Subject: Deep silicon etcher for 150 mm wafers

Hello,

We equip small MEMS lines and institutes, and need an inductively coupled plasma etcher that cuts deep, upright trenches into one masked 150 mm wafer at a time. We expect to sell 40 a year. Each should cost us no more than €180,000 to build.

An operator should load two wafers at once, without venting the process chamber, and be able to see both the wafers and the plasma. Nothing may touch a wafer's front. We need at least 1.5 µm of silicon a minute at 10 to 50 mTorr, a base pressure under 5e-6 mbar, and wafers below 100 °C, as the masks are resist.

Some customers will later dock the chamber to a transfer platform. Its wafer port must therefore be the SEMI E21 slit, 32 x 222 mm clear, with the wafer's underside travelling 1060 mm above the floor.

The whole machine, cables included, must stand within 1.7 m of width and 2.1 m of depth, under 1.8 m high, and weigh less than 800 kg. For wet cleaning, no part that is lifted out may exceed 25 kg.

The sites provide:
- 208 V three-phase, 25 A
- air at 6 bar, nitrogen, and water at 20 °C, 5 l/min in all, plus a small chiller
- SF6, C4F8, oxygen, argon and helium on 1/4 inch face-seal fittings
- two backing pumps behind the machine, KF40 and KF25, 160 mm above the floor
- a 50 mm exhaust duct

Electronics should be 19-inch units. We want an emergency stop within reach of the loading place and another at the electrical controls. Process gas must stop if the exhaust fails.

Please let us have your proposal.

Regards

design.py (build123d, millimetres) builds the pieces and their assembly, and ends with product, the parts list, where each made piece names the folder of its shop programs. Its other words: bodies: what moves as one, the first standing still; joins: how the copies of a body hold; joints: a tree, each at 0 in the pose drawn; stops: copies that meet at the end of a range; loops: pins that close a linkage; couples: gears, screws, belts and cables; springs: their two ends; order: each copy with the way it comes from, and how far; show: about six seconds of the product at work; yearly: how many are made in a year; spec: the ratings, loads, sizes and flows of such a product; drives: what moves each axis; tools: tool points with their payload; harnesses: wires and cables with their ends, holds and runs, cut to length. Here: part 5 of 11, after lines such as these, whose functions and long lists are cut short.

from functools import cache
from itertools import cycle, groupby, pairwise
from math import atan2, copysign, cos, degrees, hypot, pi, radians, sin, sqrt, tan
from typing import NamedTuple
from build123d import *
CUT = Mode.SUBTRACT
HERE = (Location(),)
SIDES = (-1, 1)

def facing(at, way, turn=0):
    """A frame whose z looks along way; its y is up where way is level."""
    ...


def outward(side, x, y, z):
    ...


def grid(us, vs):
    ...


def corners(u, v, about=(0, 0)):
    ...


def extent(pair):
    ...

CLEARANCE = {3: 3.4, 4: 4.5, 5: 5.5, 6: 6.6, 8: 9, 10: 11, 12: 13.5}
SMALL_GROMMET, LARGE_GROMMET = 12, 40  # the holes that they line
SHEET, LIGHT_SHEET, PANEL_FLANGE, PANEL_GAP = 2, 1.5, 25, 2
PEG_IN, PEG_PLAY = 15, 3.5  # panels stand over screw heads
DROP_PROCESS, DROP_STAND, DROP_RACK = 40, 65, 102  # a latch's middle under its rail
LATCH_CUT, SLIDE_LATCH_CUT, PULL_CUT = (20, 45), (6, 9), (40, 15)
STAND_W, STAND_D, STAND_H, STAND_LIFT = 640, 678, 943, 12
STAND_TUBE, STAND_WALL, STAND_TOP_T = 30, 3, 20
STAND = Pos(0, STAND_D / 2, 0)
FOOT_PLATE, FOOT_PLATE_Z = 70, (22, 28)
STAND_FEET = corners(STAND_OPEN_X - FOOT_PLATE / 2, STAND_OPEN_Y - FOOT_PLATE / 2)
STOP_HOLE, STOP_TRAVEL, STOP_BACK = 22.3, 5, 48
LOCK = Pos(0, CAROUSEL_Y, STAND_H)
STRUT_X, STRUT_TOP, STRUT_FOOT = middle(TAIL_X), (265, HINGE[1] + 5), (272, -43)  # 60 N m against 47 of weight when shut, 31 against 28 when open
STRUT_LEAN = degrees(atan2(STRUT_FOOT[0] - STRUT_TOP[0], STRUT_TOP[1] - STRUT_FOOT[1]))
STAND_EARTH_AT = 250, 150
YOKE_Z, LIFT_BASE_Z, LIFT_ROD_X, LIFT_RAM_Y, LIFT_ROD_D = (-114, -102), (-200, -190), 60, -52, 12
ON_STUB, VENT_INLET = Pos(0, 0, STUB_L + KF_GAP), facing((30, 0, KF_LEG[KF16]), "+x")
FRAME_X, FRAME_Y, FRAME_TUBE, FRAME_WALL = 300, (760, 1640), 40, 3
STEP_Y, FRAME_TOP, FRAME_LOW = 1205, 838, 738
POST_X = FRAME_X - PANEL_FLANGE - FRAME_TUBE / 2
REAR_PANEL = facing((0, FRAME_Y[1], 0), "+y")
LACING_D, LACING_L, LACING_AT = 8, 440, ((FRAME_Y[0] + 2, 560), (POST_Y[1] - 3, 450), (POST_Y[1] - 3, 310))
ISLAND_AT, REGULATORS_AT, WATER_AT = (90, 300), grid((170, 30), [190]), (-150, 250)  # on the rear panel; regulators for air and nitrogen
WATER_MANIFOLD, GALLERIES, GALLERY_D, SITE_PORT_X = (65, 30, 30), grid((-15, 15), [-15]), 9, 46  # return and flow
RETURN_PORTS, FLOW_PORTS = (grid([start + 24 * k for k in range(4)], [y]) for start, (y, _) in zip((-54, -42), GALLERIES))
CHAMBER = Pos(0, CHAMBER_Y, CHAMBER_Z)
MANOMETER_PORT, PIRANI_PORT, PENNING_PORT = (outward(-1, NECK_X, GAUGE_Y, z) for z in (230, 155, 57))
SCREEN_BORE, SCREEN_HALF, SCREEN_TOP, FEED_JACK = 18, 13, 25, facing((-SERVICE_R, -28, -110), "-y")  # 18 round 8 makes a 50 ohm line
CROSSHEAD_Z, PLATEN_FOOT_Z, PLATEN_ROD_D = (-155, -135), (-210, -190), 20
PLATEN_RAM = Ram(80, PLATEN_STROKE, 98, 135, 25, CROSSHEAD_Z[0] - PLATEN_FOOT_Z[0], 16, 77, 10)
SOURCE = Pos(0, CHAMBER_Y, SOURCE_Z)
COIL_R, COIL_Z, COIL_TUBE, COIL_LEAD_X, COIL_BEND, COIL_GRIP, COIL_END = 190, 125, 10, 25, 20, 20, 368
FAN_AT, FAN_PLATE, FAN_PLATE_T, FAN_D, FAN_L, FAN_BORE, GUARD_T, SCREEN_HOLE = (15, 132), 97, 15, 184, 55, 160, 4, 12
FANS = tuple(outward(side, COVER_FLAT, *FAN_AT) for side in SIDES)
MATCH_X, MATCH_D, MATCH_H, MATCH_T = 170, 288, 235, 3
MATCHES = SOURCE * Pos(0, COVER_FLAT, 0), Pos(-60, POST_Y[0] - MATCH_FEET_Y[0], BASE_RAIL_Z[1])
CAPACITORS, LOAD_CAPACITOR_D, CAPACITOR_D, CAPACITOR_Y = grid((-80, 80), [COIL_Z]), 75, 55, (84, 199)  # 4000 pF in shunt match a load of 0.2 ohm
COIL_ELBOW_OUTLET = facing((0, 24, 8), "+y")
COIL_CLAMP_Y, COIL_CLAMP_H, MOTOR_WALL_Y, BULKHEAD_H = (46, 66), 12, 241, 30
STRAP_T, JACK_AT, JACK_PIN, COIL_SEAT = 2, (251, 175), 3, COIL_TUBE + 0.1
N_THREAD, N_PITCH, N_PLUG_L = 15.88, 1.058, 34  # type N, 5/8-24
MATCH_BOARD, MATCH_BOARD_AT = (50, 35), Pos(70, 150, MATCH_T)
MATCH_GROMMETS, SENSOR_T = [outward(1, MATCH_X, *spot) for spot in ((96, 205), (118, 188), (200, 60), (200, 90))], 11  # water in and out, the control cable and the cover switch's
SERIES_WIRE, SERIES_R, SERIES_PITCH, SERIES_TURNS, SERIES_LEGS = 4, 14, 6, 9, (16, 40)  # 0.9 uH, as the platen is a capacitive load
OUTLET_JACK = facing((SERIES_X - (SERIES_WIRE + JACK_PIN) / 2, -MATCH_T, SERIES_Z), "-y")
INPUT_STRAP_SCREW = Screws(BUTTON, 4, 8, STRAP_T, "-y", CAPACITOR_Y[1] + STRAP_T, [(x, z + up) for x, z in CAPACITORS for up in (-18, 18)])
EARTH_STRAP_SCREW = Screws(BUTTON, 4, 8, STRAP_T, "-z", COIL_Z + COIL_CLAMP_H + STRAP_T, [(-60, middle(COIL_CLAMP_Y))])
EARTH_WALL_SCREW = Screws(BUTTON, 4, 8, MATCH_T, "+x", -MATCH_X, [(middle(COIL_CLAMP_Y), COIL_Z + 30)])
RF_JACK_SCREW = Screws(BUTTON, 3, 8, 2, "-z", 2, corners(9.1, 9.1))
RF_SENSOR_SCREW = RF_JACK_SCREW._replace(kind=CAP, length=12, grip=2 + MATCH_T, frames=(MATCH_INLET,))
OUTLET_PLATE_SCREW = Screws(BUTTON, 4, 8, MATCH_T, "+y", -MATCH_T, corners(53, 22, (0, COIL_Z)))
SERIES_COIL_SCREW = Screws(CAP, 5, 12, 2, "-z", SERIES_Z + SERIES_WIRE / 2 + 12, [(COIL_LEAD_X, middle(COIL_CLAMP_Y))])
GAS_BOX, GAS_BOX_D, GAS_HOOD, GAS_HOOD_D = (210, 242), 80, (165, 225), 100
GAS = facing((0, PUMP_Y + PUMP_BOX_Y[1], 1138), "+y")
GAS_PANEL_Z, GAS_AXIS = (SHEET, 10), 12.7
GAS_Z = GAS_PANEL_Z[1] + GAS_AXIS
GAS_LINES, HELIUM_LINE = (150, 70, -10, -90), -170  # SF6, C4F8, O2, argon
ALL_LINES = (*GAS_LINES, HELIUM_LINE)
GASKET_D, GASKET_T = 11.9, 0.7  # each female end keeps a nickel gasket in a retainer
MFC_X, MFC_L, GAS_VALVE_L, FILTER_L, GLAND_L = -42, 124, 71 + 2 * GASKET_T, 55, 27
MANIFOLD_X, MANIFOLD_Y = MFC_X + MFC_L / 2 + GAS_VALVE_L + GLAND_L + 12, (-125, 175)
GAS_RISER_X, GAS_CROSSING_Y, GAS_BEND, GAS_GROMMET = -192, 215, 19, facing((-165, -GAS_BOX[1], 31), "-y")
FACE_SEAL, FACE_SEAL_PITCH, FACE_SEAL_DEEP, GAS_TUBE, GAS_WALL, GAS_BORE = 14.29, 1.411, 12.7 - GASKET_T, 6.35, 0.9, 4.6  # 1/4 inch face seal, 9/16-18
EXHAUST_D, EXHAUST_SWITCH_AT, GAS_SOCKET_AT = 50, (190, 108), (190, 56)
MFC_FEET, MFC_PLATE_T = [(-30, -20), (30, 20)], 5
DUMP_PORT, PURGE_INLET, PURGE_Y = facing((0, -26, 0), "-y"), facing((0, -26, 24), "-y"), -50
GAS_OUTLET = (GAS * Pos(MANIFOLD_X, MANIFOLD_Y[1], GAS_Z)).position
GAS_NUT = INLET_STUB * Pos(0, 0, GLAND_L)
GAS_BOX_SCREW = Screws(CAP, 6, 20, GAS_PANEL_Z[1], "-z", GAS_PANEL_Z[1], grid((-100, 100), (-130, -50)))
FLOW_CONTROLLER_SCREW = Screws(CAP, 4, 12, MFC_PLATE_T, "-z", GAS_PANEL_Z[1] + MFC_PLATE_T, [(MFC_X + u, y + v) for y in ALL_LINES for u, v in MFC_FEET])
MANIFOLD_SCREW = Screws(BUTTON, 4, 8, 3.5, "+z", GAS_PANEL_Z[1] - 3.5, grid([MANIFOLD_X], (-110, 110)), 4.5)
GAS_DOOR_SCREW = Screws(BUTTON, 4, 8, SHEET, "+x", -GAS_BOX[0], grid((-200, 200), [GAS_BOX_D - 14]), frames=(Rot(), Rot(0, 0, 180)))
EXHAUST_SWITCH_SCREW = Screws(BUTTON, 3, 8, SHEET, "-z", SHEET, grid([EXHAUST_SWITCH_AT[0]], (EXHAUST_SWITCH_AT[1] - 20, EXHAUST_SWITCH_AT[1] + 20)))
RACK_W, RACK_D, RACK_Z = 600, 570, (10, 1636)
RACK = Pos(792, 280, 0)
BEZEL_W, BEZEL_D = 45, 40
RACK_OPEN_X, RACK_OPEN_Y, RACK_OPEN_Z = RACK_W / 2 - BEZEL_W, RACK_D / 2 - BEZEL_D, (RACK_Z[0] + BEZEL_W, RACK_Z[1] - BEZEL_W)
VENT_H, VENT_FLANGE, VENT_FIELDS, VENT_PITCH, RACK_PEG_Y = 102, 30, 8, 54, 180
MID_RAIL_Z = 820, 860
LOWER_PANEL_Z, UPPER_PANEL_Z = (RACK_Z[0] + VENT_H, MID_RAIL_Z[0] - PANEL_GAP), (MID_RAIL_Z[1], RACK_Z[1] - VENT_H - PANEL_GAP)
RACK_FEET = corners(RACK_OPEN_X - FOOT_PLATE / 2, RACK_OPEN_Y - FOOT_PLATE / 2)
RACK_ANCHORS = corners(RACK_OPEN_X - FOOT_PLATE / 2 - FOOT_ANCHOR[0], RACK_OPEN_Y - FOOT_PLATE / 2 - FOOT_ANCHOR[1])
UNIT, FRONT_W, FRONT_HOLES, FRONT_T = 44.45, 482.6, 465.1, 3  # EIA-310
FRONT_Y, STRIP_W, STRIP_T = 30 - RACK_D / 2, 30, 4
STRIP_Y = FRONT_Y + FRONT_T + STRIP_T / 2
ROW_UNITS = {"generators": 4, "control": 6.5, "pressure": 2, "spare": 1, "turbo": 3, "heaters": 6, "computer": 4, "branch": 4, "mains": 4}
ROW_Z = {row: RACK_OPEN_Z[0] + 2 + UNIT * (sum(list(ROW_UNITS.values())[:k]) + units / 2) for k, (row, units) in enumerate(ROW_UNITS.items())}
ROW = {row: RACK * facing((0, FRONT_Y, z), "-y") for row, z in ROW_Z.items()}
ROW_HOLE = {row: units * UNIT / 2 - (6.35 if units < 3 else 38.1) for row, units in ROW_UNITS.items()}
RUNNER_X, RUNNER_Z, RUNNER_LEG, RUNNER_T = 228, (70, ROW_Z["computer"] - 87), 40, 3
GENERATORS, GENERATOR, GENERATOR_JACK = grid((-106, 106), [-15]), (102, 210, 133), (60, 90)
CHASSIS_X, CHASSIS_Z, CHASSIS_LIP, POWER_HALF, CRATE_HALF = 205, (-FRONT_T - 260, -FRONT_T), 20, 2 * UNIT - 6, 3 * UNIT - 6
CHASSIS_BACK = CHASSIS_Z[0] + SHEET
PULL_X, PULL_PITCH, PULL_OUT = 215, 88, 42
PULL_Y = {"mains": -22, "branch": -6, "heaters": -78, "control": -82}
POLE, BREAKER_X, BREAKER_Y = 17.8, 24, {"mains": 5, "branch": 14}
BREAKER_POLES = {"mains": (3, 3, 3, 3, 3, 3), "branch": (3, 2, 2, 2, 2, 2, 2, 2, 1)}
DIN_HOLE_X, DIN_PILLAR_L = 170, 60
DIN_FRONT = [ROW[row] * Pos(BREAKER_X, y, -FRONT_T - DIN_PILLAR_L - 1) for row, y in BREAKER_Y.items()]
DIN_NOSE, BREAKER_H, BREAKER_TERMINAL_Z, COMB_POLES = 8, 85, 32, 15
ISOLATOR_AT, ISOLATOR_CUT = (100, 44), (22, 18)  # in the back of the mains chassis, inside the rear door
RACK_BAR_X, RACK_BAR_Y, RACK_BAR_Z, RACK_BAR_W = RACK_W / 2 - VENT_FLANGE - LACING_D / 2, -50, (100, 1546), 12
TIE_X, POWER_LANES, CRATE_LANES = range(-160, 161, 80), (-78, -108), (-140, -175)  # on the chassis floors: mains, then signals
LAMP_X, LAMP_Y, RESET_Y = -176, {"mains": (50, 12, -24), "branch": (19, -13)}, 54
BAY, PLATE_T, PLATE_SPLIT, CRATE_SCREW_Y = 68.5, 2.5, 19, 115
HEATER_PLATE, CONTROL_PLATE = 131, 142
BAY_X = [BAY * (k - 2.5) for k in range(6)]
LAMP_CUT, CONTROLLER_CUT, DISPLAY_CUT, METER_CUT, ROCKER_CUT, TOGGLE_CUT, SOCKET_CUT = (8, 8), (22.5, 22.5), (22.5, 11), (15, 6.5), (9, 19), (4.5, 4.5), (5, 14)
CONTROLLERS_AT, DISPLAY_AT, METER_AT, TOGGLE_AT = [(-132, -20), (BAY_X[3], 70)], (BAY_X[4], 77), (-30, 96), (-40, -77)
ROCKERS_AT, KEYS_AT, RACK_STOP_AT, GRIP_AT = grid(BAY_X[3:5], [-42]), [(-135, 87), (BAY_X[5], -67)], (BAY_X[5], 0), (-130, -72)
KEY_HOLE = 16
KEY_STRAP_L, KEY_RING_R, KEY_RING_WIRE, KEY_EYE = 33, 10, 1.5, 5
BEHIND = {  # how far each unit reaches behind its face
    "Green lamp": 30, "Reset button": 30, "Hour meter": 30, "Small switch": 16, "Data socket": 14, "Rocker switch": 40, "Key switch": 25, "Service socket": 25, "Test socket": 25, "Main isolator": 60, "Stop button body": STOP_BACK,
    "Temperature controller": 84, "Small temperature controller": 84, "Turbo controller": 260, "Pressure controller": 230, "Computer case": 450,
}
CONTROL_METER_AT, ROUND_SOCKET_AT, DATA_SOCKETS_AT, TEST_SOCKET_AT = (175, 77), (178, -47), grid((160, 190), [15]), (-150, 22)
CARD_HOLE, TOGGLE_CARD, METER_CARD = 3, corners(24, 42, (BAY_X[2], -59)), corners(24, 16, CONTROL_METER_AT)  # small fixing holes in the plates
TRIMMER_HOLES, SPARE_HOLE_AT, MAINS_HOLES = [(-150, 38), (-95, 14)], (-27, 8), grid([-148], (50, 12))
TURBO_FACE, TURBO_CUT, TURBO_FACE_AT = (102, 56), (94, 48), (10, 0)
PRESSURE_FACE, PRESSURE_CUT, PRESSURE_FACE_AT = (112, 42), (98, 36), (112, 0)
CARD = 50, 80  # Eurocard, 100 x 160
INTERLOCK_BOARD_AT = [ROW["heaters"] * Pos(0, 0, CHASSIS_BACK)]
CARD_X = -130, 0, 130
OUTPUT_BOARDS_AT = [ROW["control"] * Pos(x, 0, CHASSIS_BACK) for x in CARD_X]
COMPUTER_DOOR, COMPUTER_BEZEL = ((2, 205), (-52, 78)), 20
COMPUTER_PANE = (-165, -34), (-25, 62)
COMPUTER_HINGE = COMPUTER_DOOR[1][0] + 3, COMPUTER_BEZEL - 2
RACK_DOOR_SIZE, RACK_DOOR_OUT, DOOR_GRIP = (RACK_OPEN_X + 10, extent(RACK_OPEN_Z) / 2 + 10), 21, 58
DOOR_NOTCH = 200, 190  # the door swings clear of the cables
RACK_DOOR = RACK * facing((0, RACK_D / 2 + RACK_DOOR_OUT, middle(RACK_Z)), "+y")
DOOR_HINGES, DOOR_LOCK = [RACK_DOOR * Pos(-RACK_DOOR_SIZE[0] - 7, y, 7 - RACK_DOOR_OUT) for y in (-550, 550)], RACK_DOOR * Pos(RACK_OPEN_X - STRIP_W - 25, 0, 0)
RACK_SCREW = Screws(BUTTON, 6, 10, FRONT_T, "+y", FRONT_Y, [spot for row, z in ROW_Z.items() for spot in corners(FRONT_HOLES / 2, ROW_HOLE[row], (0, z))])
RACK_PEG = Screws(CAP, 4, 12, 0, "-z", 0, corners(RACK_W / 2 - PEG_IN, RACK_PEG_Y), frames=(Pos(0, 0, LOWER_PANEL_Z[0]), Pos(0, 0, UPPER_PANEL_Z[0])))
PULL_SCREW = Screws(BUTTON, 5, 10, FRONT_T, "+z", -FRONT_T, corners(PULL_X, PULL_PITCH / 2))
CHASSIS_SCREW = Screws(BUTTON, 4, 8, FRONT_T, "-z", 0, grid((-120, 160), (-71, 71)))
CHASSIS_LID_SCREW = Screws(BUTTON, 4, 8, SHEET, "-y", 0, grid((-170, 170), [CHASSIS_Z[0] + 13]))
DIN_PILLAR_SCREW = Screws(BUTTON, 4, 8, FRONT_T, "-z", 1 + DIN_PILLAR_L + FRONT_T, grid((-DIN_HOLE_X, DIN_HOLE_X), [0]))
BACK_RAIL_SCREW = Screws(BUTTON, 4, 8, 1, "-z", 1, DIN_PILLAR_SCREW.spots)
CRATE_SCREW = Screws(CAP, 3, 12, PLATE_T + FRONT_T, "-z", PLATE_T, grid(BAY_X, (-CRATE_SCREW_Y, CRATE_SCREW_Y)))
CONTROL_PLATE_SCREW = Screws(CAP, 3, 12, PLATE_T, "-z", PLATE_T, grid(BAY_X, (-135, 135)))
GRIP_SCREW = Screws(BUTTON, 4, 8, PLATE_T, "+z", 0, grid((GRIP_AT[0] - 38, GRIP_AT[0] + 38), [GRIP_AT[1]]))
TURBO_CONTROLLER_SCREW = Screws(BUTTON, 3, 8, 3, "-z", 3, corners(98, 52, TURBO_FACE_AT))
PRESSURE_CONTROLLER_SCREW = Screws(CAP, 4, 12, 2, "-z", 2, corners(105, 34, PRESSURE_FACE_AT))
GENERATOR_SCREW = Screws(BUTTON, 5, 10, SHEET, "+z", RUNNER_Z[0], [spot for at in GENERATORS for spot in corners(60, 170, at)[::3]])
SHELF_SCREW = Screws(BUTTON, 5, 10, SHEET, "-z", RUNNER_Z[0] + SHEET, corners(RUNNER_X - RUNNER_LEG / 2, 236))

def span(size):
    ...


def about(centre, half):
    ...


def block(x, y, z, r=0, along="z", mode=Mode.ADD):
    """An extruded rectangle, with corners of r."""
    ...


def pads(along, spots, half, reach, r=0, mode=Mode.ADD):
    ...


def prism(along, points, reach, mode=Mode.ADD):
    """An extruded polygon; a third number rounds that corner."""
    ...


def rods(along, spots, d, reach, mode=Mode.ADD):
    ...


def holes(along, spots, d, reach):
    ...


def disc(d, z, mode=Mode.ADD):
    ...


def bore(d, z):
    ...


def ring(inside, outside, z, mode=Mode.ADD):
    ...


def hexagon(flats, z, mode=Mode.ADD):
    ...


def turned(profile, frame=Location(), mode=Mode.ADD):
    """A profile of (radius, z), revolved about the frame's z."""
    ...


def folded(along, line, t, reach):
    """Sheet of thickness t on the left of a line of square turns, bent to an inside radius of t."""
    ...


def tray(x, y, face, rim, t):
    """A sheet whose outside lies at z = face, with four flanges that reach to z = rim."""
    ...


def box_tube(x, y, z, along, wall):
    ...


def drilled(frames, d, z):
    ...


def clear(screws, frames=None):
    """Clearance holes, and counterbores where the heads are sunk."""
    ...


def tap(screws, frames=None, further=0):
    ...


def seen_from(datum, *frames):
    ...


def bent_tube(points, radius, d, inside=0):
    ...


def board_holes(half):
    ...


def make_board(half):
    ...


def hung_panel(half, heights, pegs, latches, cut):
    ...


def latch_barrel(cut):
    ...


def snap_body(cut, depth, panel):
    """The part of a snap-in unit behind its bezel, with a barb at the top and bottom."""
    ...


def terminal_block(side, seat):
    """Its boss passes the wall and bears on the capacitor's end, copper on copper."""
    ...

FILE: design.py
def make_series_coil_clamp():
    with BuildPart() as coil_clamp:
        terminal_block(1, SERIES_WIRE + 0.1)
        holes("z", SERIES_COIL_SCREW.spots, SERIES_COIL_SCREW.d, about(COIL_Z, COIL_CLAMP_H))
    return coil_clamp.part


def make_coil_elbow():
    with BuildPart() as elbow:
        _, reach, level = COIL_ELBOW_OUTLET.position
        hexagon(19, (-17, -4))  # nut over the ferrule
        disc(15, (-4, 0))
        block(8, 8, (0, 2 * level), 2)
        rods("y", [(0, level)], 13, (0, reach))
        bore(COIL_TUBE, (-17, 0))
        bore(COIL_TUBE - 2, (0, level + 4))
        holes("y", [(0, level)], 6, (0, reach))
    return elbow.part


def make_input_strap():
    with BuildPart() as strap:
        y, top = CAPACITOR_Y[1], JACK_AT[1] - 1.5
        block((-152, CAPACITORS[1][0] + 25), (y, y + STRAP_T), about(COIL_Z, 25))
        folded("x", [(JACK_AT[0] + 5, top), (y, top), (y, COIL_Z)], STRAP_T, (-152, -137))
        holes("y", CAPACITORS, 14, MATCH_D)
        clear(INPUT_STRAP_SCREW)
    return strap.part


def make_earth_strap():
    with BuildPart() as strap:
        x, z = MATCH_T - MATCH_X, COIL_Z + COIL_CLAMP_H
        folded("y", [(x, z + 28), (x, z), (-50, z)], STRAP_T, (COIL_CLAMP_Y[0], COIL_CLAMP_Y[1] - 1))
        clear(EARTH_STRAP_SCREW)
        tap(EARTH_WALL_SCREW)
    return strap.part


def make_outlet_plate():
    with BuildPart() as plate:
        block(60, (-MATCH_T, 0), about(COIL_Z, 36), 4, "y")
        drilled([OUTLET_JACK], 14, (-MATCH_T, 0))
        clear(OUTLET_PLATE_SCREW)
        tap(RF_JACK_SCREW, [OUTLET_JACK])
    return plate.part


def make_series_coil():
    with BuildPart() as coil:
        for turn in range(SERIES_TURNS):
            with BuildLine() as path:
                Helix(SERIES_PITCH, SERIES_PITCH, SERIES_R, (0, 0, turn * SERIES_PITCH))
            with BuildSketch(Plane.XZ):
                with Locations((SERIES_R, turn * SERIES_PITCH)):
                    Circle(SERIES_WIRE / 2)
            sweep(path=path.wire(), is_frenet=True)
        rods("y", [(SERIES_R, 0)], SERIES_WIRE, (-SERIES_LEGS[0], 0))
        rods("y", [(SERIES_R, SERIES_TURNS * SERIES_PITCH)], SERIES_WIRE, (0, SERIES_LEGS[1]))
    return coil.part


def make_rf_sensor():
    with BuildPart() as sensor:
        block(13, 13, (-MATCH_T - SENSOR_T, -MATCH_T), 2)
        bore(14, 20)
        tap(RF_SENSOR_SCREW, HERE)
    return sensor.part


def make_rf_jack():
    with BuildPart() as jack:
        block(12.7, 12.7, (0, 2), 2)
        disc(N_THREAD, (2, 19))
        disc(13, (-6, 0))
        disc(JACK_PIN, (-30, 0))
        ring(3.1, 8.1, (10, 19), CUT)
        bore(8.1, (15, 19))
        clear(RF_JACK_SCREW)
    return jack.part


def plug_nut():
    turned([(0, 19), (N_THREAD / 2, 19), (N_THREAD / 2, 9), (10.5, 9), (10.5, 24), (8, 25), (7, N_PLUG_L), (0, N_PLUG_L)])


def make_rf_plug():
    with BuildPart() as plug:
        plug_nut()
    return plug.part


def make_rf_angle_plug():
    with BuildPart() as plug:
        plug_nut()
        block(9, 9, about(N_PLUG_L, 9), 1)
        rods("x", [(0, N_PLUG_L)], 14, (-N_PLUG_L, 0))
    return plug.part


def make_match_board():
    return make_board(MATCH_BOARD)


# ======== Gas box ========
def make_gas_box():
    with BuildPart() as box:
        tray(*GAS_BOX, 0, GAS_BOX_D, SHEET)
        block(about(GAS_RISER_X, 4), about(GAS_BOX[1], 5), (GAS_Z - 4, GAS_BOX_D + 5), 3, "y", CUT)  # the gas pipe leaves here
        pads("z", [GAS_SOCKET_AT], LAMP_CUT, SHEET, mode=CUT)
        holes("z", [EXHAUST_SWITCH_AT], 12, SHEET)
        holes("x", grid(ALL_LINES, [GAS_Z]), 23, (-GAS_BOX[0], 0))  # the filters pass, and the exhaust draws air in round them
        drilled([GAS_GROMMET], LARGE_GROMMET, (-SHEET, 0))
        for screws in (GAS_BOX_SCREW, GAS_DOOR_SCREW, EXHAUST_SWITCH_SCREW):
            clear(screws)
    return box.part


def make_gas_box_door():
    with BuildPart() as door:
        tray(GAS_BOX[0] - SHEET, GAS_BOX[1] - SHEET - 0.5, GAS_BOX_D, GAS_BOX_D - 24, SHEET)
        block(GAS_HOOD[0] - 6, GAS_HOOD[1] - 6, about(GAS_BOX_D, SHEET), 4, mode=CUT)
        tap(GAS_DOOR_SCREW)
    return door.part


def make_gas_box_hood():
    with BuildPart() as hood:
        tray(*GAS_HOOD, GAS_HOOD_D, 0, SHEET)
        holes("x", [(0, GAS_HOOD_D / 2)], EXHAUST_D - 2 * SHEET, (-GAS_HOOD[0], 0))
    return hood.part


def make_exhaust_spigot():
    with BuildPart() as spigot:
        ring(EXHAUST_D - 2 * SHEET, EXHAUST_D, (0, 40))
    return spigot.part


def make_gas_panel():
    with BuildPart() as panel:
        block((-204, 170), 228, GAS_PANEL_Z, 4)
        tap(FLOW_CONTROLLER_SCREW, further=2)
        for screws in (GAS_BOX_SCREW, MANIFOLD_SCREW):
            clear(screws)
    return panel.part


def make_gas_manifold():
    with BuildPart() as manifold:
        block(12, MANIFOLD_Y, (0, 25))
        holes("y", [(0, GAS_AXIS)], GAS_BORE, (GAS_LINES[-1] - 4, MANIFOLD_Y[1]))
        holes("x", grid(GAS_LINES, [GAS_AXIS]), 4, (-12, 0))
        holes("z", [(0, PURGE_Y)], 3.5, (GAS_AXIS, 25))
        tap(MANIFOLD_SCREW, [Pos(-MANIFOLD_X, 0, -GAS_PANEL_Z[1])])
    return manifold.part


def make_face_seal_stub():
    with BuildPart() as stub:
        ring(GAS_BORE, 9, (0, GLAND_L - 15))
        ring(GAS_BORE, FACE_SEAL, (GLAND_L - 15, GLAND_L))
    return stub.part


def make_face_seal_nut():
    with BuildPart() as nut:
        hexagon(19.05, (-FACE_SEAL_DEEP, 8))
        disc(GAS_TUBE, (0, 20))
        bore(FACE_SEAL, (-FACE_SEAL_DEEP, GASKET_T))
        disc(GASKET_D, (0, GASKET_T))
        bore(GAS_BORE, 20)
    return nut.part


def gas_route():
    crossing, riser = ((GAS * Pos(x, GAS_CROSSING_Y, GAS_Z)).position - GAS_OUTLET for x in (MANIFOLD_X, GAS_RISER_X))
    end = (GAS_NUT * Pos(0, 0, 20)).position - GAS_OUTLET
    return [(0, 0, 0), crossing, riser, (riser.X, riser.Y, end.Z), end + (0, 50, 0), end], GAS_BEND, GAS_TUBE, GAS_TUBE - 2 * GAS_WALL


def make_gas_pipe():
    with BuildPart() as pipe:
        bent_tube(*gas_route())
    return pipe.part


def gas_valve():
    half = GAS_VALVE_L / 2
    block(14, 14, (-11, 14), 2)
    disc(34, (14, 72))
    rods("x", [(0, 0)], 9, half)
    for side in SIDES:
        rods("x", [(0, 0)], 21, (side * (half - 8), side * (half + FACE_SEAL_DEEP)))
        holes("x", [(0, 0)], FACE_SEAL, (side * (half - GASKET_T), side * (half + FACE_SEAL_DEEP)))
        rods("x", [(0, 0)], GASKET_D, (side * (half - GASKET_T), side * half))
    holes("x", [(0, 0)], GAS_BORE, half)


def make_gas_valve():
    with BuildPart() as valve:
        gas_valve()
    return valve.part


def make_helium_valve():
    with BuildPart() as valve:
        gas_valve()
        rods("y", [(0, 0)], 12, (DUMP_PORT.position.Y, -10))
        holes("y", [(0, 0)], 4, (DUMP_PORT.position.Y, 0))
    return valve.part


def make_purge_valve():
    with BuildPart() as valve:
        _, reach, level = PURGE_INLET.position
        disc(9, (0, level))
        block(14, 14, about(level, 12), 2)
        disc(34, (level + 12, level + 70))
        rods("y", [(0, level)], 12, (reach, 0))
        bore(GAS_BORE, (0, level + 3))
        holes("y", [(0, level)], 4, (reach, 0))
    return valve.part


def make_flow_controller():
    with BuildPart() as controller:
        block(40, 14.25, (0, 26))
        block(38, 14, (26, 128), 2)
        rods("x", [(0, GAS_AXIS)], FACE_SEAL, MFC_L / 2)
        holes("x", [(0, GAS_AXIS)], GAS_BORE, MFC_L / 2)
        block(38, 25, (0, MFC_PLATE_T), 3)  # foot plate, screwed down from the door's side
        holes("z", MFC_FEET, CLEARANCE[4], (0, MFC_PLATE_T))
    return controller.part


def make_gas_filter():
    with BuildPart() as filter:
        rods("x", [(0, 0)], FACE_SEAL, FILTER_L / 2)
        rods("x", [(0, 0)], 21, FILTER_L / 2 - 16)
        holes("x", [(0, 0)], GAS_BORE, FILTER_L / 2)
    return filter.part


def make_exhaust_switch():
    with BuildPart() as switch:
        block(17, 29, (0, 18), 2)
        block(15, (-22, 8), (18, 40), 6)  # its plug
        holes("z", grid([0], (-20, 20)), 3, (0, 8))
    return switch.part


# ======== Rack ========
def mitred(length):
    """A frame tube along x, whose outer edge lies on z = 0."""
    box_tube(length / 2, BEZEL_D / 2, (0, BEZEL_W), "x", SHEET)
    prism("y", [(-length / 2, 0), (length / 2, 0), (length / 2 - BEZEL_W, BEZEL_W), (BEZEL_W - length / 2, BEZEL_W)], BEZEL_D, Mode.INTERSECT)


def make_rack_upright():
    with BuildPart() as upright:
        mitred(extent(RACK_Z))
    return upright.part


def make_rack_beam():
    with BuildPart() as beam:
        mitred(RACK_W)
    return beam.part


def make_vent_rail():
    with BuildPart() as rail:
        half = VENT_H / 2
        folded("x", [(half, -VENT_FLANGE), (half, 0), (-half, 0), (-half, -VENT_FLANGE)], SHEET, RACK_OPEN_Y)
        fields = [VENT_PITCH * (k - (VENT_FIELDS - 1) / 2) for k in range(VENT_FIELDS)]
        pads("z", grid(fields, [4.6 * (k - 4) for k in range(9)]), (22, 1.3), SHEET, mode=CUT)
        holes("y", grid(span(RACK_PEG_Y), [-PEG_IN]), RACK_PEG.d, half)
    return rail.part


def make_rack_mid_rail():
    with BuildPart() as rail:
        box_tube(VENT_FLANGE / 2, RACK_OPEN_Y, extent(MID_RAIL_Z) / 2, "y", SHEET)
        holes("z", grid([0], span(RACK_PEG_Y)), RACK_PEG.d, (0, extent(MID_RAIL_Z)))
    return rail.part


def make_rack_roof():
    with BuildPart() as roof:
        block(RACK_W / 2 - 22, RACK_OPEN_Y, (0, LIGHT_SHEET))
    return roof.part


def make_rack_floor():
    with BuildPart() as floor:
        block(RACK_W / 2 - 22, RACK_OPEN_Y, (0, LIGHT_SHEET))
        holes("z", RACK_FEET + RACK_ANCHORS, 14, SHEET)
    return floor.part


def make_rack_strip():
    with BuildPart() as strip:
        block((-STRIP_W, 0), STRIP_T / 2, RACK_OPEN_Z)
        holes("y", [(x - RACK_OPEN_X, z) for x, z in RACK_SCREW.spots if x > 0], 6, STRIP_T)  # EIA-310, 465.1 between the rows
    return strip.part


def make_rack_lacing_bar():
    with BuildPart() as bar:
        block(LACING_D / 2, RACK_BAR_W / 2, RACK_BAR_Z, 1)
    return bar.part


def make_runner():
    with BuildPart() as runner:
        t, leg = RUNNER_T, RUNNER_LEG
        prism("y", [(0, 0), (leg, 0), (leg, t), (t, t), (t, leg), (0, leg)], -STRIP_Y - STRIP_T / 2)
        holes("z", [(RUNNER_X - x, y) for x, y in SHELF_SCREW.spots if x > 0], SHELF_SCREW.d, t)
    return runner.part


def rack_side_panel(heights):
    hung_panel(RACK_OPEN_Y - PANEL_GAP, heights, RACK_PEG, [(0, heights[1] + PANEL_GAP - DROP_RACK)], SLIDE_LATCH_CUT)


def make_upper_rack_panel():
    with BuildPart() as panel:
        rack_side_panel(UPPER_PANEL_Z)
    return panel.part


def make_lower_rack_panel():
    with BuildPart() as panel:
        rack_side_panel(LOWER_PANEL_Z)
    return panel.part


def make_rack_latch():
    with BuildPart() as latch:
        block(8, 11, (0, 2), 1.5)
        latch_barrel(SLIDE_LATCH_CUT)
        block(3, 7, (-4, 2), 1, mode=CUT)
    return latch.part


def make_rack_door():
    with BuildPart() as door:
        tray(*RACK_DOOR_SIZE, 0, 1 - RACK_DOOR_OUT, LIGHT_SHEET)
        pads("z", grid((-130, 0, 130), [side * y for side in SIDES for y in range(420, 560, 20)]), (50, 3), SHEET, 2, CUT)
        block(DOOR_NOTCH[0], (-RACK_DOOR_SIZE[1] - 20, DOOR_NOTCH[1] - RACK_DOOR_SIZE[1]), 30, 10, mode=CUT)  # cables leave here
        drilled(seen_from(RACK_DOOR, DOOR_LOCK), KEY_HOLE + 0.2, (-SHEET, 0))
    return door.part


def make_door_hinge_pin():
    with BuildPart() as pin:
        rods("y", [(0, 0)], 12, (-40, 0))
        rods("y", [(0, 0)], 6, (0, 30))
        block(3, (-40, 0), (-7, 0))
    return pin.part


def make_door_hinge_socket():
    with BuildPart() as socket:
        rods("y", [(0, 0)], 12, (0, 40))
        block((0, 7), (0, 40), 3)
        holes("y", [(0, 0)], 6.1, (0, 32))
    return socket.part


def make_door_lock_body():
    with BuildPart() as body:
        turned([(4.05, -DOOR_GRIP), (KEY_HOLE / 2, -DOOR_GRIP), (KEY_HOLE / 2, 0), (14, 0), (12, 4), (4.05, 4)])
    return body.part


def make_door_lock_knob():
    with BuildPart() as knob:
        disc(8, (-DOOR_GRIP - 0.1, 6))
        block(4, 15, (4.1, 18), 2)
    return knob.part


def make_door_lock_cam():
    with BuildPart() as cam:
        block((-9, 42), 9, (-DOOR_GRIP - 3.1, -DOOR_GRIP - 0.1), 4)
    return cam.part


def front(row):
    """An EIA-310 panel with its four fixing holes."""
    block(FRONT_W / 2, ROW_UNITS[row] * UNIT / 2 - 0.4, (-FRONT_T, 0), 1.5)
    holes("z", corners(FRONT_HOLES / 2, ROW_HOLE[row]), 7, FRONT_T)
    if row in PULL_Y:
        clear(PULL_SCREW, [Pos(0, PULL_Y[row])])


def breaker_front(row, lamps):
    front(row)
    block(about(BREAKER_X, 9 * POLE + 0.5), about(BREAKER_Y[row], 23), FRONT_T, mode=CUT)
    pads("z", grid([LAMP_X], lamps), LAMP_CUT, FRONT_T, mode=CUT)
    holes("z", grid(about(BREAKER_X, DIN_HOLE_X), [BREAKER_Y[row]]), CLEARANCE[4], FRONT_T)
    clear(CHASSIS_SCREW)


def make_mains_front():
    with BuildPart() as mains_front:
        breaker_front("mains", LAMP_Y["mains"])
        holes("z", MAINS_HOLES, 5, FRONT_T)
    return mains_front.part


def make_branch_front():
    with BuildPart() as branch_front:
        breaker_front("branch", (*LAMP_Y["branch"], RESET_Y))
    return branch_front.part


def chassis(half, lanes):
    """Floor and back wall, with a lip for the front panel and one for the lid."""
    (far, near), top = CHASSIS_Z, half - SHEET
    folded("x", [(CHASSIS_LIP - half, near), (-half, near), (-half, far), (top, far), (top, far + CHASSIS_LIP)], SHEET, CHASSIS_X)
    tap(CHASSIS_LID_SCREW, [Pos(0, half)])
    holes("y", grid(TIE_X, [z for lane in lanes for z in about(lane, 7)]), 6, about(-half, SHEET))  # for cable ties


def make_chassis_lid():
    with BuildPart() as chassis_lid:
        folded("x", [(0, CHASSIS_Z[0]), (0, CHASSIS_Z[1]), (-CHASSIS_LIP, CHASSIS_Z[1])], SHEET, CHASSIS_X)
        clear(CHASSIS_LID_SCREW)
        tap(CHASSIS_SCREW, [Pos(0, -POWER_HALF)])
        tap(CRATE_SCREW, [Pos(0, -CRATE_HALF)])
    return chassis_lid.part


def make_power_chassis():
    with BuildPart() as power_chassis:
        chassis(POWER_HALF, POWER_LANES)
        tap(CHASSIS_SCREW)
        tap(BACK_RAIL_SCREW, [Pos(0, 0, CHASSIS_BACK)])
        pads("z", [ISOLATOR_AT], ISOLATOR_CUT, (CHASSIS_Z[0], CHASSIS_BACK), mode=CUT)
    return power_chassis.part


def make_crate_chassis():
    with BuildPart() as crate_chassis:
        chassis(CRATE_HALF, CRATE_LANES)
        tap(CRATE_SCREW)
        holes("z", [(x + u, v) for x in CARD_X for u, v in board_holes(CARD)], 3, about(CHASSIS_BACK, SHEET))
    return crate_chassis.part


def make_rack_handle():
    with BuildPart() as handle:
        half = PULL_PITCH / 2
        prism("x", [(-half - 7, 0), (-half - 7, PULL_OUT, 12), (half + 7, PULL_OUT, 12), (half + 7, 0), (half - 7, 0), (half - 7, PULL_OUT - 13, 4), (7 - half, PULL_OUT - 13, 4), (7 - half, 0)], 7)
        fillet([edge for edge in handle.edges() if abs(edge.center().X) > 6 and edge.center().Z > 1], 3)
        holes("z", grid([0], span(half)), 5, (0, 12))
    return handle.part


def make_key_strap():
    with BuildPart() as strap:
        for t, mode in ((1, Mode.ADD), (0, CUT)):
            half = [(7 + t, 7 + t, 3 + t), (7 + t, -8, 3 + t), (1.6 + t, -KEY_STRAP_L - t, 1 + t)]
            prism("z", half + [(-x, y, r) for x, y, r in half[::-1]], 3.8, mode)
    return strap.part


def make_key_ring():
    with BuildPart() as key_ring:
        Torus(KEY_RING_R, KEY_RING_WIRE / 2, rotation=(0, 90, 0))
    return key_ring.part


def make_key():
    with BuildPart() as key:
        rods("z", [(0, -2.5)], 15, 1)
        prism("z", [(-2.5, -8), (-2.5, -20), (0, -22), (2.5, -20), (1, -18), (2.5, -16), (1.5, -14), (2.5, -12), (2.5, -8)], 1)
        bore(KEY_EYE, 1)
    return key.part


def make_din_rail():
    with BuildPart() as rail:
        half = [(12.5, 1), (12.5, 7.5), (17.5, 7.5), (17.5, 6.5), (13.5, 6.5), (13.5, 0)]  # EN 60715, 35 x 7.5
        prism("x", half + [(-y, z) for y, z in half[::-1]], DIN_HOLE_X + 8)
        holes("z", DIN_PILLAR_SCREW.spots, CLEARANCE[4], 1)
    return rail.part


def make_din_pillar():
    with BuildPart() as pillar:
        hexagon(8, (0, DIN_PILLAR_L))
        bore(4, (0, DIN_PILLAR_L))
    return pillar.part


def din_body(width, height, depth):
    block(width / 2 - 0.05, height / 2, (2, depth))
    block(width, 16, (2, 7.5), mode=CUT)
    block(width, 17.6, (6.4, 7.5), mode=CUT)


def make_breaker(poles):
    with BuildPart() as piece:
        din_body(poles * POLE, BREAKER_H, 51.5)
        ways = [POLE * (k - (poles - 1) / 2) for k in range(poles)]
        block(poles * POLE / 2 - 0.3, 22.5, (51.5, 75.5), 1)
        pads("z", grid(ways, [-6]), (4.5, 7), (71, 76), mode=CUT)
        pads("z", grid(ways, span(BREAKER_H / 2)), (4.5, 8), about(BREAKER_TERMINAL_Z, 4), mode=CUT)  # terminals
    return piece.part


def make_breaker_toggle(poles):
    with BuildPart() as toggle:
        pads("z", [(POLE * (k - (poles - 1) / 2), -7) for k in range(poles)], (3.5, 5), (71, 82))
        block(poles * POLE / 2 - 2, (-16, -10), (79, 85), 1.5, "x")
    return toggle.part


def make_comb_busbar():
    with BuildPart() as comb:
        block(COMB_POLES * POLE / 2 - 1, (BREAKER_H / 2, BREAKER_H / 2 + 13), about(BREAKER_TERMINAL_Z, 9), 1.5, "x")
        pads("z", [(POLE * (k - COMB_POLES // 2), BREAKER_H / 2) for k in range(COMB_POLES)], (2, 7.5), about(BREAKER_TERMINAL_Z, 4))
    return comb.part


def make_din_unit(width, height, depth):
    with BuildPart() as unit:
        din_body(width, height, depth)
        block(width / 2 - 2, 22, (depth, depth + DIN_NOSE), 1)
    return unit.part


def make_main_isolator():
    with BuildPart() as isolator:
        block(ISOLATOR_CUT[0] + 4, ISOLATOR_CUT[0] + 4, (0, 5), 4)
        snap_body(ISOLATOR_CUT, BEHIND["Main isolator"], SHEET)
        disc(44, (5, 14))
        block(6, 24, (14, 34), 3)
        holes("x", grid((-12, 12), [25]), 8, 6)  # for padlocks
    return isolator.part

def make_panel_unit(cut, rim, proud, depth, panel):
    with BuildPart() as unit:
        block(cut[0] + rim, cut[1] + rim, (0, proud), 1.5)
        snap_body(cut, depth, panel)
        block(cut[0] - 2, cut[1] - 2, (proud - 0.6, proud), 1, mode=CUT)
    return unit.part


def make_temperature_controller(cut):
    with BuildPart() as controller:
        block(cut[0] + 1.5, cut[1] + 1.5, (0, 11), 2)
        snap_body(cut, BEHIND["Temperature controller"], PLATE_T)
        block(18, (-0.3 * cut[1], cut[1] - 3), (10, 11), 1, mode=CUT)
        pads("z", grid((-15, -5, 5, 15), [-0.7 * cut[1]]), (3.5, 2), (11, 12), 1)
    return controller.part


def make_rocker_switch():
    with BuildPart() as switch:
        block(ROCKER_CUT[0] + 2, ROCKER_CUT[1] + 2, (0, 3), 1.5)
        snap_body(ROCKER_CUT, BEHIND["Rocker switch"], PLATE_T)
        prism("x", [(-14, 3), (14, 3), (14, 9), (0, 5), (-14, 4)], 6)
    return switch.part


def make_round_unit(d, proud, depth):
    with BuildPart() as unit:
        turned([(0, -depth), (KEY_HOLE / 2, -depth), (KEY_HOLE / 2, 0), (d / 2, 0), (d / 2 - 1, 3), (d / 2 - 4, 3), (d / 2 - 4, proud), (0, proud)])
        bore(d - 14, (proud - 4, proud))
    return unit.part


def make_green_grip():
    with BuildPart() as grip:
        prism("y", [(-44, 0), (-44, 30, 12), (44, 30, 12), (44, 0), (32, 0), (32, 18), (-32, 18), (-32, 0)], 7)
        holes("y", grid((-24, -8, 8, 24), [15]), 14, 7)  # finger hollows
        holes("z", grid((-38, 38), [0]), 4, (0, 10))
    return grip.part


def crate_front(row):
    front(row)
    block(3 * BAY - 5, CRATE_SCREW_Y - 8, FRONT_T, 3, mode=CUT)
    clear(CRATE_SCREW)


def make_heater_crate_front():
    with BuildPart() as heater_crate_front:
        crate_front("heaters")
    return heater_crate_front.part


def make_control_crate_front():
    with BuildPart() as control_crate_front:
        crate_front("control")
        tap(CONTROL_PLATE_SCREW)
    return control_crate_front.part


def bay_plate(first, last, y, *cuts):
    block((BAY_X[first] - BAY / 2 + 0.4, BAY_X[last] + BAY / 2 - 0.4), y, (0, PLATE_T), 1)
    for at, cut in cuts:
        pads("z", [at], cut, PLATE_T, mode=CUT) if isinstance(cut, tuple) else holes("z", [at], cut, PLATE_T)
    holes("z", CRATE_SCREW.spots + CONTROL_PLATE_SCREW.spots, CLEARANCE[3], PLATE_T)


def make_key_plate():
    with BuildPart() as plate:
        bay_plate(0, 1, (PLATE_SPLIT + 0.4, HEATER_PLATE), (KEYS_AT[0], KEY_HOLE + 0.2))
    return plate.part


def make_lid_heater_plate():
    with BuildPart() as plate:
        bay_plate(0, 1, (-HEATER_PLATE, PLATE_SPLIT - 0.4), (CONTROLLERS_AT[0], CONTROLLER_CUT))
        clear(GRIP_SCREW)
    return plate.part


def make_hour_meter_plate():
    with BuildPart() as plate:
        bay_plate(2, 2, HEATER_PLATE, (METER_AT, METER_CUT), (TOGGLE_AT, TOGGLE_CUT), *[(at, CARD_HOLE) for at in TOGGLE_CARD])
    return plate.part


def make_wall_heater_plate():
    with BuildPart() as plate:
        bay_plate(3, 3, HEATER_PLATE, (CONTROLLERS_AT[1], CONTROLLER_CUT), (ROCKERS_AT[0], ROCKER_CUT))
    return plate.part


def make_line_heater_plate():
    with BuildPart() as plate:
        bay_plate(4, 4, HEATER_PLATE, (DISPLAY_AT, DISPLAY_CUT), (ROCKERS_AT[1], ROCKER_CUT))
    return plate.part


def make_stop_plate():
    with BuildPart() as plate:
        bay_plate(5, 5, HEATER_PLATE, (RACK_STOP_AT, STOP_HOLE), (KEYS_AT[1], KEY_HOLE + 0.2))
    return plate.part


def make_wide_blank_plate():
    with BuildPart() as plate:
        bay_plate(0, 1, CONTROL_PLATE)
    return plate.part


def make_blank_plate():
    with BuildPart() as plate:
        bay_plate(2, 2, CONTROL_PLATE)
    return plate.part


def make_service_plate():
    with BuildPart() as plate:
        bay_plate(5, 5, CONTROL_PLATE, (CONTROL_METER_AT, METER_CUT), (ROUND_SOCKET_AT, KEY_HOLE + 0.2), *[(at, SOCKET_CUT) for at in DATA_SOCKETS_AT], *[(at, CARD_HOLE) for at in METER_CARD])
    return plate.part


def make_generator_front():
    with BuildPart() as generator_front:
        front("generators")
    return generator_front.part


def make_spare_front():
    with BuildPart() as spare_front:
        front("spare")
        holes("z", [SPARE_HOLE_AT], CARD_HOLE, FRONT_T)
    return spare_front.part


def make_turbo_front():
    with BuildPart() as turbo_front:
        front("turbo")
        pads("z", [TURBO_FACE_AT], TURBO_CUT, FRONT_T, 2, CUT)
        tap(TURBO_CONTROLLER_SCREW)
    return turbo_front.part


def make_pressure_front():
    with BuildPart() as pressure_front:
        front("pressure")
        pads("z", [PRESSURE_FACE_AT], PRESSURE_CUT, FRONT_T, 2, CUT)
        holes("z", [TEST_SOCKET_AT], KEY_HOLE + 0.2, FRONT_T)
        holes("z", TRIMMER_HOLES, CARD_HOLE, FRONT_T)
        tap(PRESSURE_CONTROLLER_SCREW)
    return pressure_front.part


def make_turbo_controller():
    with BuildPart() as controller:
        block(*TURBO_FACE, (0, 3), 2)
        block(TURBO_CUT[0] - 0.5, TURBO_CUT[1] - 0.5, (-BEHIND["Turbo controller"], 0), 2)
        prism("z", [(-92, -50, 6), (-10, -50, 20), (-10, 46, 8), (-92, 46, 8)], (3, 22))  # keypad
        chamfer(controller.edges().group_by(Axis.Z)[-1], 3)
        rods("z", grid((-76, -56, -36), (-14, -32)), 9, (22, 23.5))
        rods("z", [(62, -19)], 26, (3, 12))  # selector
        block(about(62, 4), about(-19, 15), (12, 24), 3)
        clear(TURBO_CONTROLLER_SCREW, [Pos(*TURBO_FACE_AT).inverse()])
    return controller.part


def make_turbo_display():
    with BuildPart() as display:
        block((-76, -26), (8, 34), (22, 22.6), 1)
    return display.part


def make_turbo_selector_plate():
    with BuildPart() as plate:
        block(23, 23, (0, 1.5), 2)
        bore(26, 2)
    return plate.part


def make_pressure_controller():
    with BuildPart() as controller:
        block(*PRESSURE_FACE, (0, 2), 2)
        block(PRESSURE_CUT[0] - 0.5, PRESSURE_CUT[1] - 0.5, (-BEHIND["Pressure controller"], 0), 2)
        clear(PRESSURE_CONTROLLER_SCREW, [Pos(*PRESSURE_FACE_AT).inverse()])
    return controller.part


def make_pressure_keypad():
    with BuildPart() as keypad:
        block((-64, 92), 37, (2, 4), 2)
        block((-28, 54), (12, 30), (3.2, 4), 1, mode=CUT)  # display
        keys = grid(range(-52, 81, 22), (-26, -7)) + [(-52, 16), (80, 20)]
        pads("z", keys, (8.5, 8.5), (4, 5.5), 6)
        pads("z", keys, (6, 6), (4.5, 5.5), 4, CUT)
    return keypad.part


def make_computer_case():
    with BuildPart() as case:
        front("computer")
        block(215, 87, (-BEHIND["Computer case"], -FRONT_T))
        prism("x", [(-58, 0), (-58, COMPUTER_BEZEL, 3), (86, COMPUTER_BEZEL, 6), (86, 0)], 210)
        block(208, (-84, -62), (0, 10), 1)
        block(202, (-76, -68), (4, 10), mode=CUT)  # air inlet
        for side in SIDES:
            bent_tube([(side * 219, -48, -1), (side * 219, -48, 40), (side * 219, 70, 40), (side * 219, 70, -1)], 16, 11)
        block(*COMPUTER_PANE, (COMPUTER_BEZEL - 2, COMPUTER_BEZEL), mode=CUT)
        (left, right), (low, high) = COMPUTER_DOOR
        block((left - 0.3, right + 0.3), (low - 0.5, high + 0.5), (COMPUTER_BEZEL - 6, COMPUTER_BEZEL), mode=CUT)
        holes("x", [COMPUTER_HINGE], 2.1, (left - 3, right + 3))
    return case.part


def make_computer_pane():
    with BuildPart() as pane:
        block(*COMPUTER_PANE, (COMPUTER_BEZEL - 2, COMPUTER_BEZEL - 0.5))
    return pane.part


def make_computer_door():
    with BuildPart() as door:
        skin = COMPUTER_BEZEL - 4, COMPUTER_BEZEL + 1
        block(*COMPUTER_DOOR, skin, 2, "x")
        prism("z", [(27, -28), (92, -28), (130, 56), (27, 56)], (skin[1] - 2, skin[1]), CUT)
        prism("z", [(113, -28), (175, -28), (175, 56), (151, 56)], (skin[1] - 2, skin[1]), CUT)
        block((25, 177), (-30, 58), (skin[0], skin[1] - 2), mode=CUT)
        rods("z", [(100, 56)], 30, (skin[1] - 2, skin[1] + 2))  # lock
        rods("z", [(100, 56)], 18, (skin[1], skin[1] + 7))
        block(about(100, 1), about(56, 5), (skin[1] + 3, skin[1] + 7), mode=CUT)
        rods("x", [COMPUTER_HINGE], 2, (COMPUTER_DOOR[0][0] - 2.8, COMPUTER_DOOR[0][1] + 2.8))
    return door.part


def make_computer_door_pane():
    with BuildPart() as pane:
        block((25, 177), (-30, 58), (COMPUTER_BEZEL - 3, COMPUTER_BEZEL - 1))
    return pane.part


def make_generator_shelf():
    with BuildPart() as shelf:
        block(RUNNER_X - 6, 244, (0, SHEET), 3)
        clear(GENERATOR_SCREW, [Pos(0, 0, -RUNNER_Z[0])])
        clear(SHELF_SCREW, [Pos(0, 0, -RUNNER_Z[0])])
    return shelf.part


def make_generator():
    with BuildPart() as generator:
        block(*GENERATOR[:2], (0, GENERATOR[2]), 3, "y")
        holes("z", corners(60, 170), 5, (0, 10))
        rods("y", [GENERATOR_JACK], N_THREAD, (GENERATOR[1], GENERATOR[1] + 19))  # N jack
        holes("y", [(-35, 66)], 110, (GENERATOR[1] - 3, GENERATOR[1]))  # fan
    return generator.part


def make_interlock_board():
    return make_board(CARD)


def make_output_board():
    return make_board(CARD)


# ======== Where the copies stand ========
def at(datum, spots, z=0):
    return [datum * Pos(u, v, z) for u, v in spots]


def within(datums, frames):
    return [datum * frame for datum in datums for frame in frames]


def stand_sides(y, z, inward=0):
    return [STAND * outward(side, STAND_W / 2 - inward, v, z) for side in SIDES for v in y]


def process_sides(y, z, inward=0):
    return [outward(side, FRAME_X - inward, y, z) for side in SIDES]


def rack_sides(z, inward=0):
    return [RACK * outward(side, RACK_W / 2 - inward, 0, z) for side in SIDES]


def handed(x, y, z):
    """A rail on each side; the left one is the right one turned over."""
    return [Pos(side * x, y, z) * Rot(0, 90 - 90 * side, 0) for side in SIDES]


def both(x, y, z):
    return [Pos(side * x, y, z) for side in SIDES]


def breakers(poles):
    rows = zip(DIN_FRONT, BREAKER_POLES.values())
    return [rail * Pos(POLE * (sum(row[:k]) + n / 2 - 9), 0) for rail, row in rows for k, n in enumerate(row) if n == poles]


def capacitor_axes(y, way):
    return within(MATCHES, [facing((x, y, z), way) for x, z in CAPACITORS])


FLIP = Rot(180, 0, 0)
STRUTS = [LOCK * Pos(side * STRUT_X, *STRUT_FOOT) * Rot(STRUT_LEAN, 0, 0) for side in SIDES]
FAN_CASES = SOURCE * FANS[0] * Pos(0, 0, FAN_PLATE_T), SOURCE * FANS[1] * Pos(0, 0, FAN_PLATE_T + FAN_L) * Rot(0, 0, -90) * FLIP  # the right fan is turned over: one blows in, the other draws out
PIRANI_VALVE, PENNING_VALVE = CHAMBER * PIRANI_PORT * ON_STUB * Rot(0, 0, -105), CHAMBER * PENNING_PORT * ON_STUB * Rot(0, 0, 20)
BOARDS = [(match * MATCH_BOARD_AT, MATCH_BOARD) for match in MATCHES] + [(frame, CARD) for frame in INTERLOCK_BOARD_AT + OUTPUT_BOARDS_AT]
STANDOFFS = [foot for frame, half in BOARDS for foot in at(frame, board_holes(half))]
RACK_LATCH_Z = [heights[1] + PANEL_GAP - DROP_RACK for heights in (LOWER_PANEL_Z, UPPER_PANEL_Z)]
KEY_STRAP = ROW["heaters"] * Pos(PULL_X, PULL_Y["heaters"] - PULL_PITCH / 2, 14)
KEY_RING = KEY_STRAP * Pos(0, KEY_RING_WIRE - KEY_STRAP_L - KEY_RING_R)
FOOT_PLATES = at(STAND, STAND_FEET, FOOT_PLATE_Z[0]) + at(RACK, RACK_FEET, RACK_Z[0] + SHEET + LIGHT_SHEET)
STAND_EARTH = LOCK * facing((*STAND_EARTH_AT, -STAND_TOP_T), "-z")
RACK_EARTH = RACK * facing((-FRONT_HOLES / 2, -STRIP_Y - STRIP_T / 2, ROW_Z["mains"] - ROW_HOLE["mains"]), "-y")
GAS_VALVES = at(GAS, grid(about(MFC_X, (MFC_L + GAS_VALVE_L) / 2), ALL_LINES), GAS_Z)
PULLS = [ROW[row] * Pos(0, y) for row, y in PULL_Y.items()]
CHASSIS_LIDS = [ROW[row] * Pos(0, POWER_HALF if row in BREAKER_Y else CRATE_HALF) for row in PULL_Y]
GALLERY_MOUTHS = [REAR_PANEL * Pos(*WATER_AT) * outward(1, WATER_MANIFOLD[0], *spot) for spot in GALLERIES]
MANIFOLD_PORTS = [REAR_PANEL * Pos(*WATER_AT) * Pos(*spot, -WATER_MANIFOLD[2]) * Rot(0, 180, 0) for pair in zip(RETURN_PORTS, FLOW_PORTS) for spot in pair]
PLATEN_CYLINDER, PIN_CYLINDER = CHAMBER * Pos(0, 0, PLATEN_FOOT_Z[0] - PLATEN_RAM.length), CHAMBER * Pos(0, 0, CROSSHEAD_Z[1])
CAROUSEL_CYLINDER = LOCK * Pos(0, LIFT_RAM_Y, LIFT_BASE_Z[1]) * Rot(0, 0, 90)
FEED_JACKS = MATCHES[1] * OUTLET_JACK, CHAMBER * FEED_JACK
TUBE_FACE, RAIL_Z = POST_X - FRAME_TUBE / 2, FRAME_LOW - FRAME_TUBE / 2
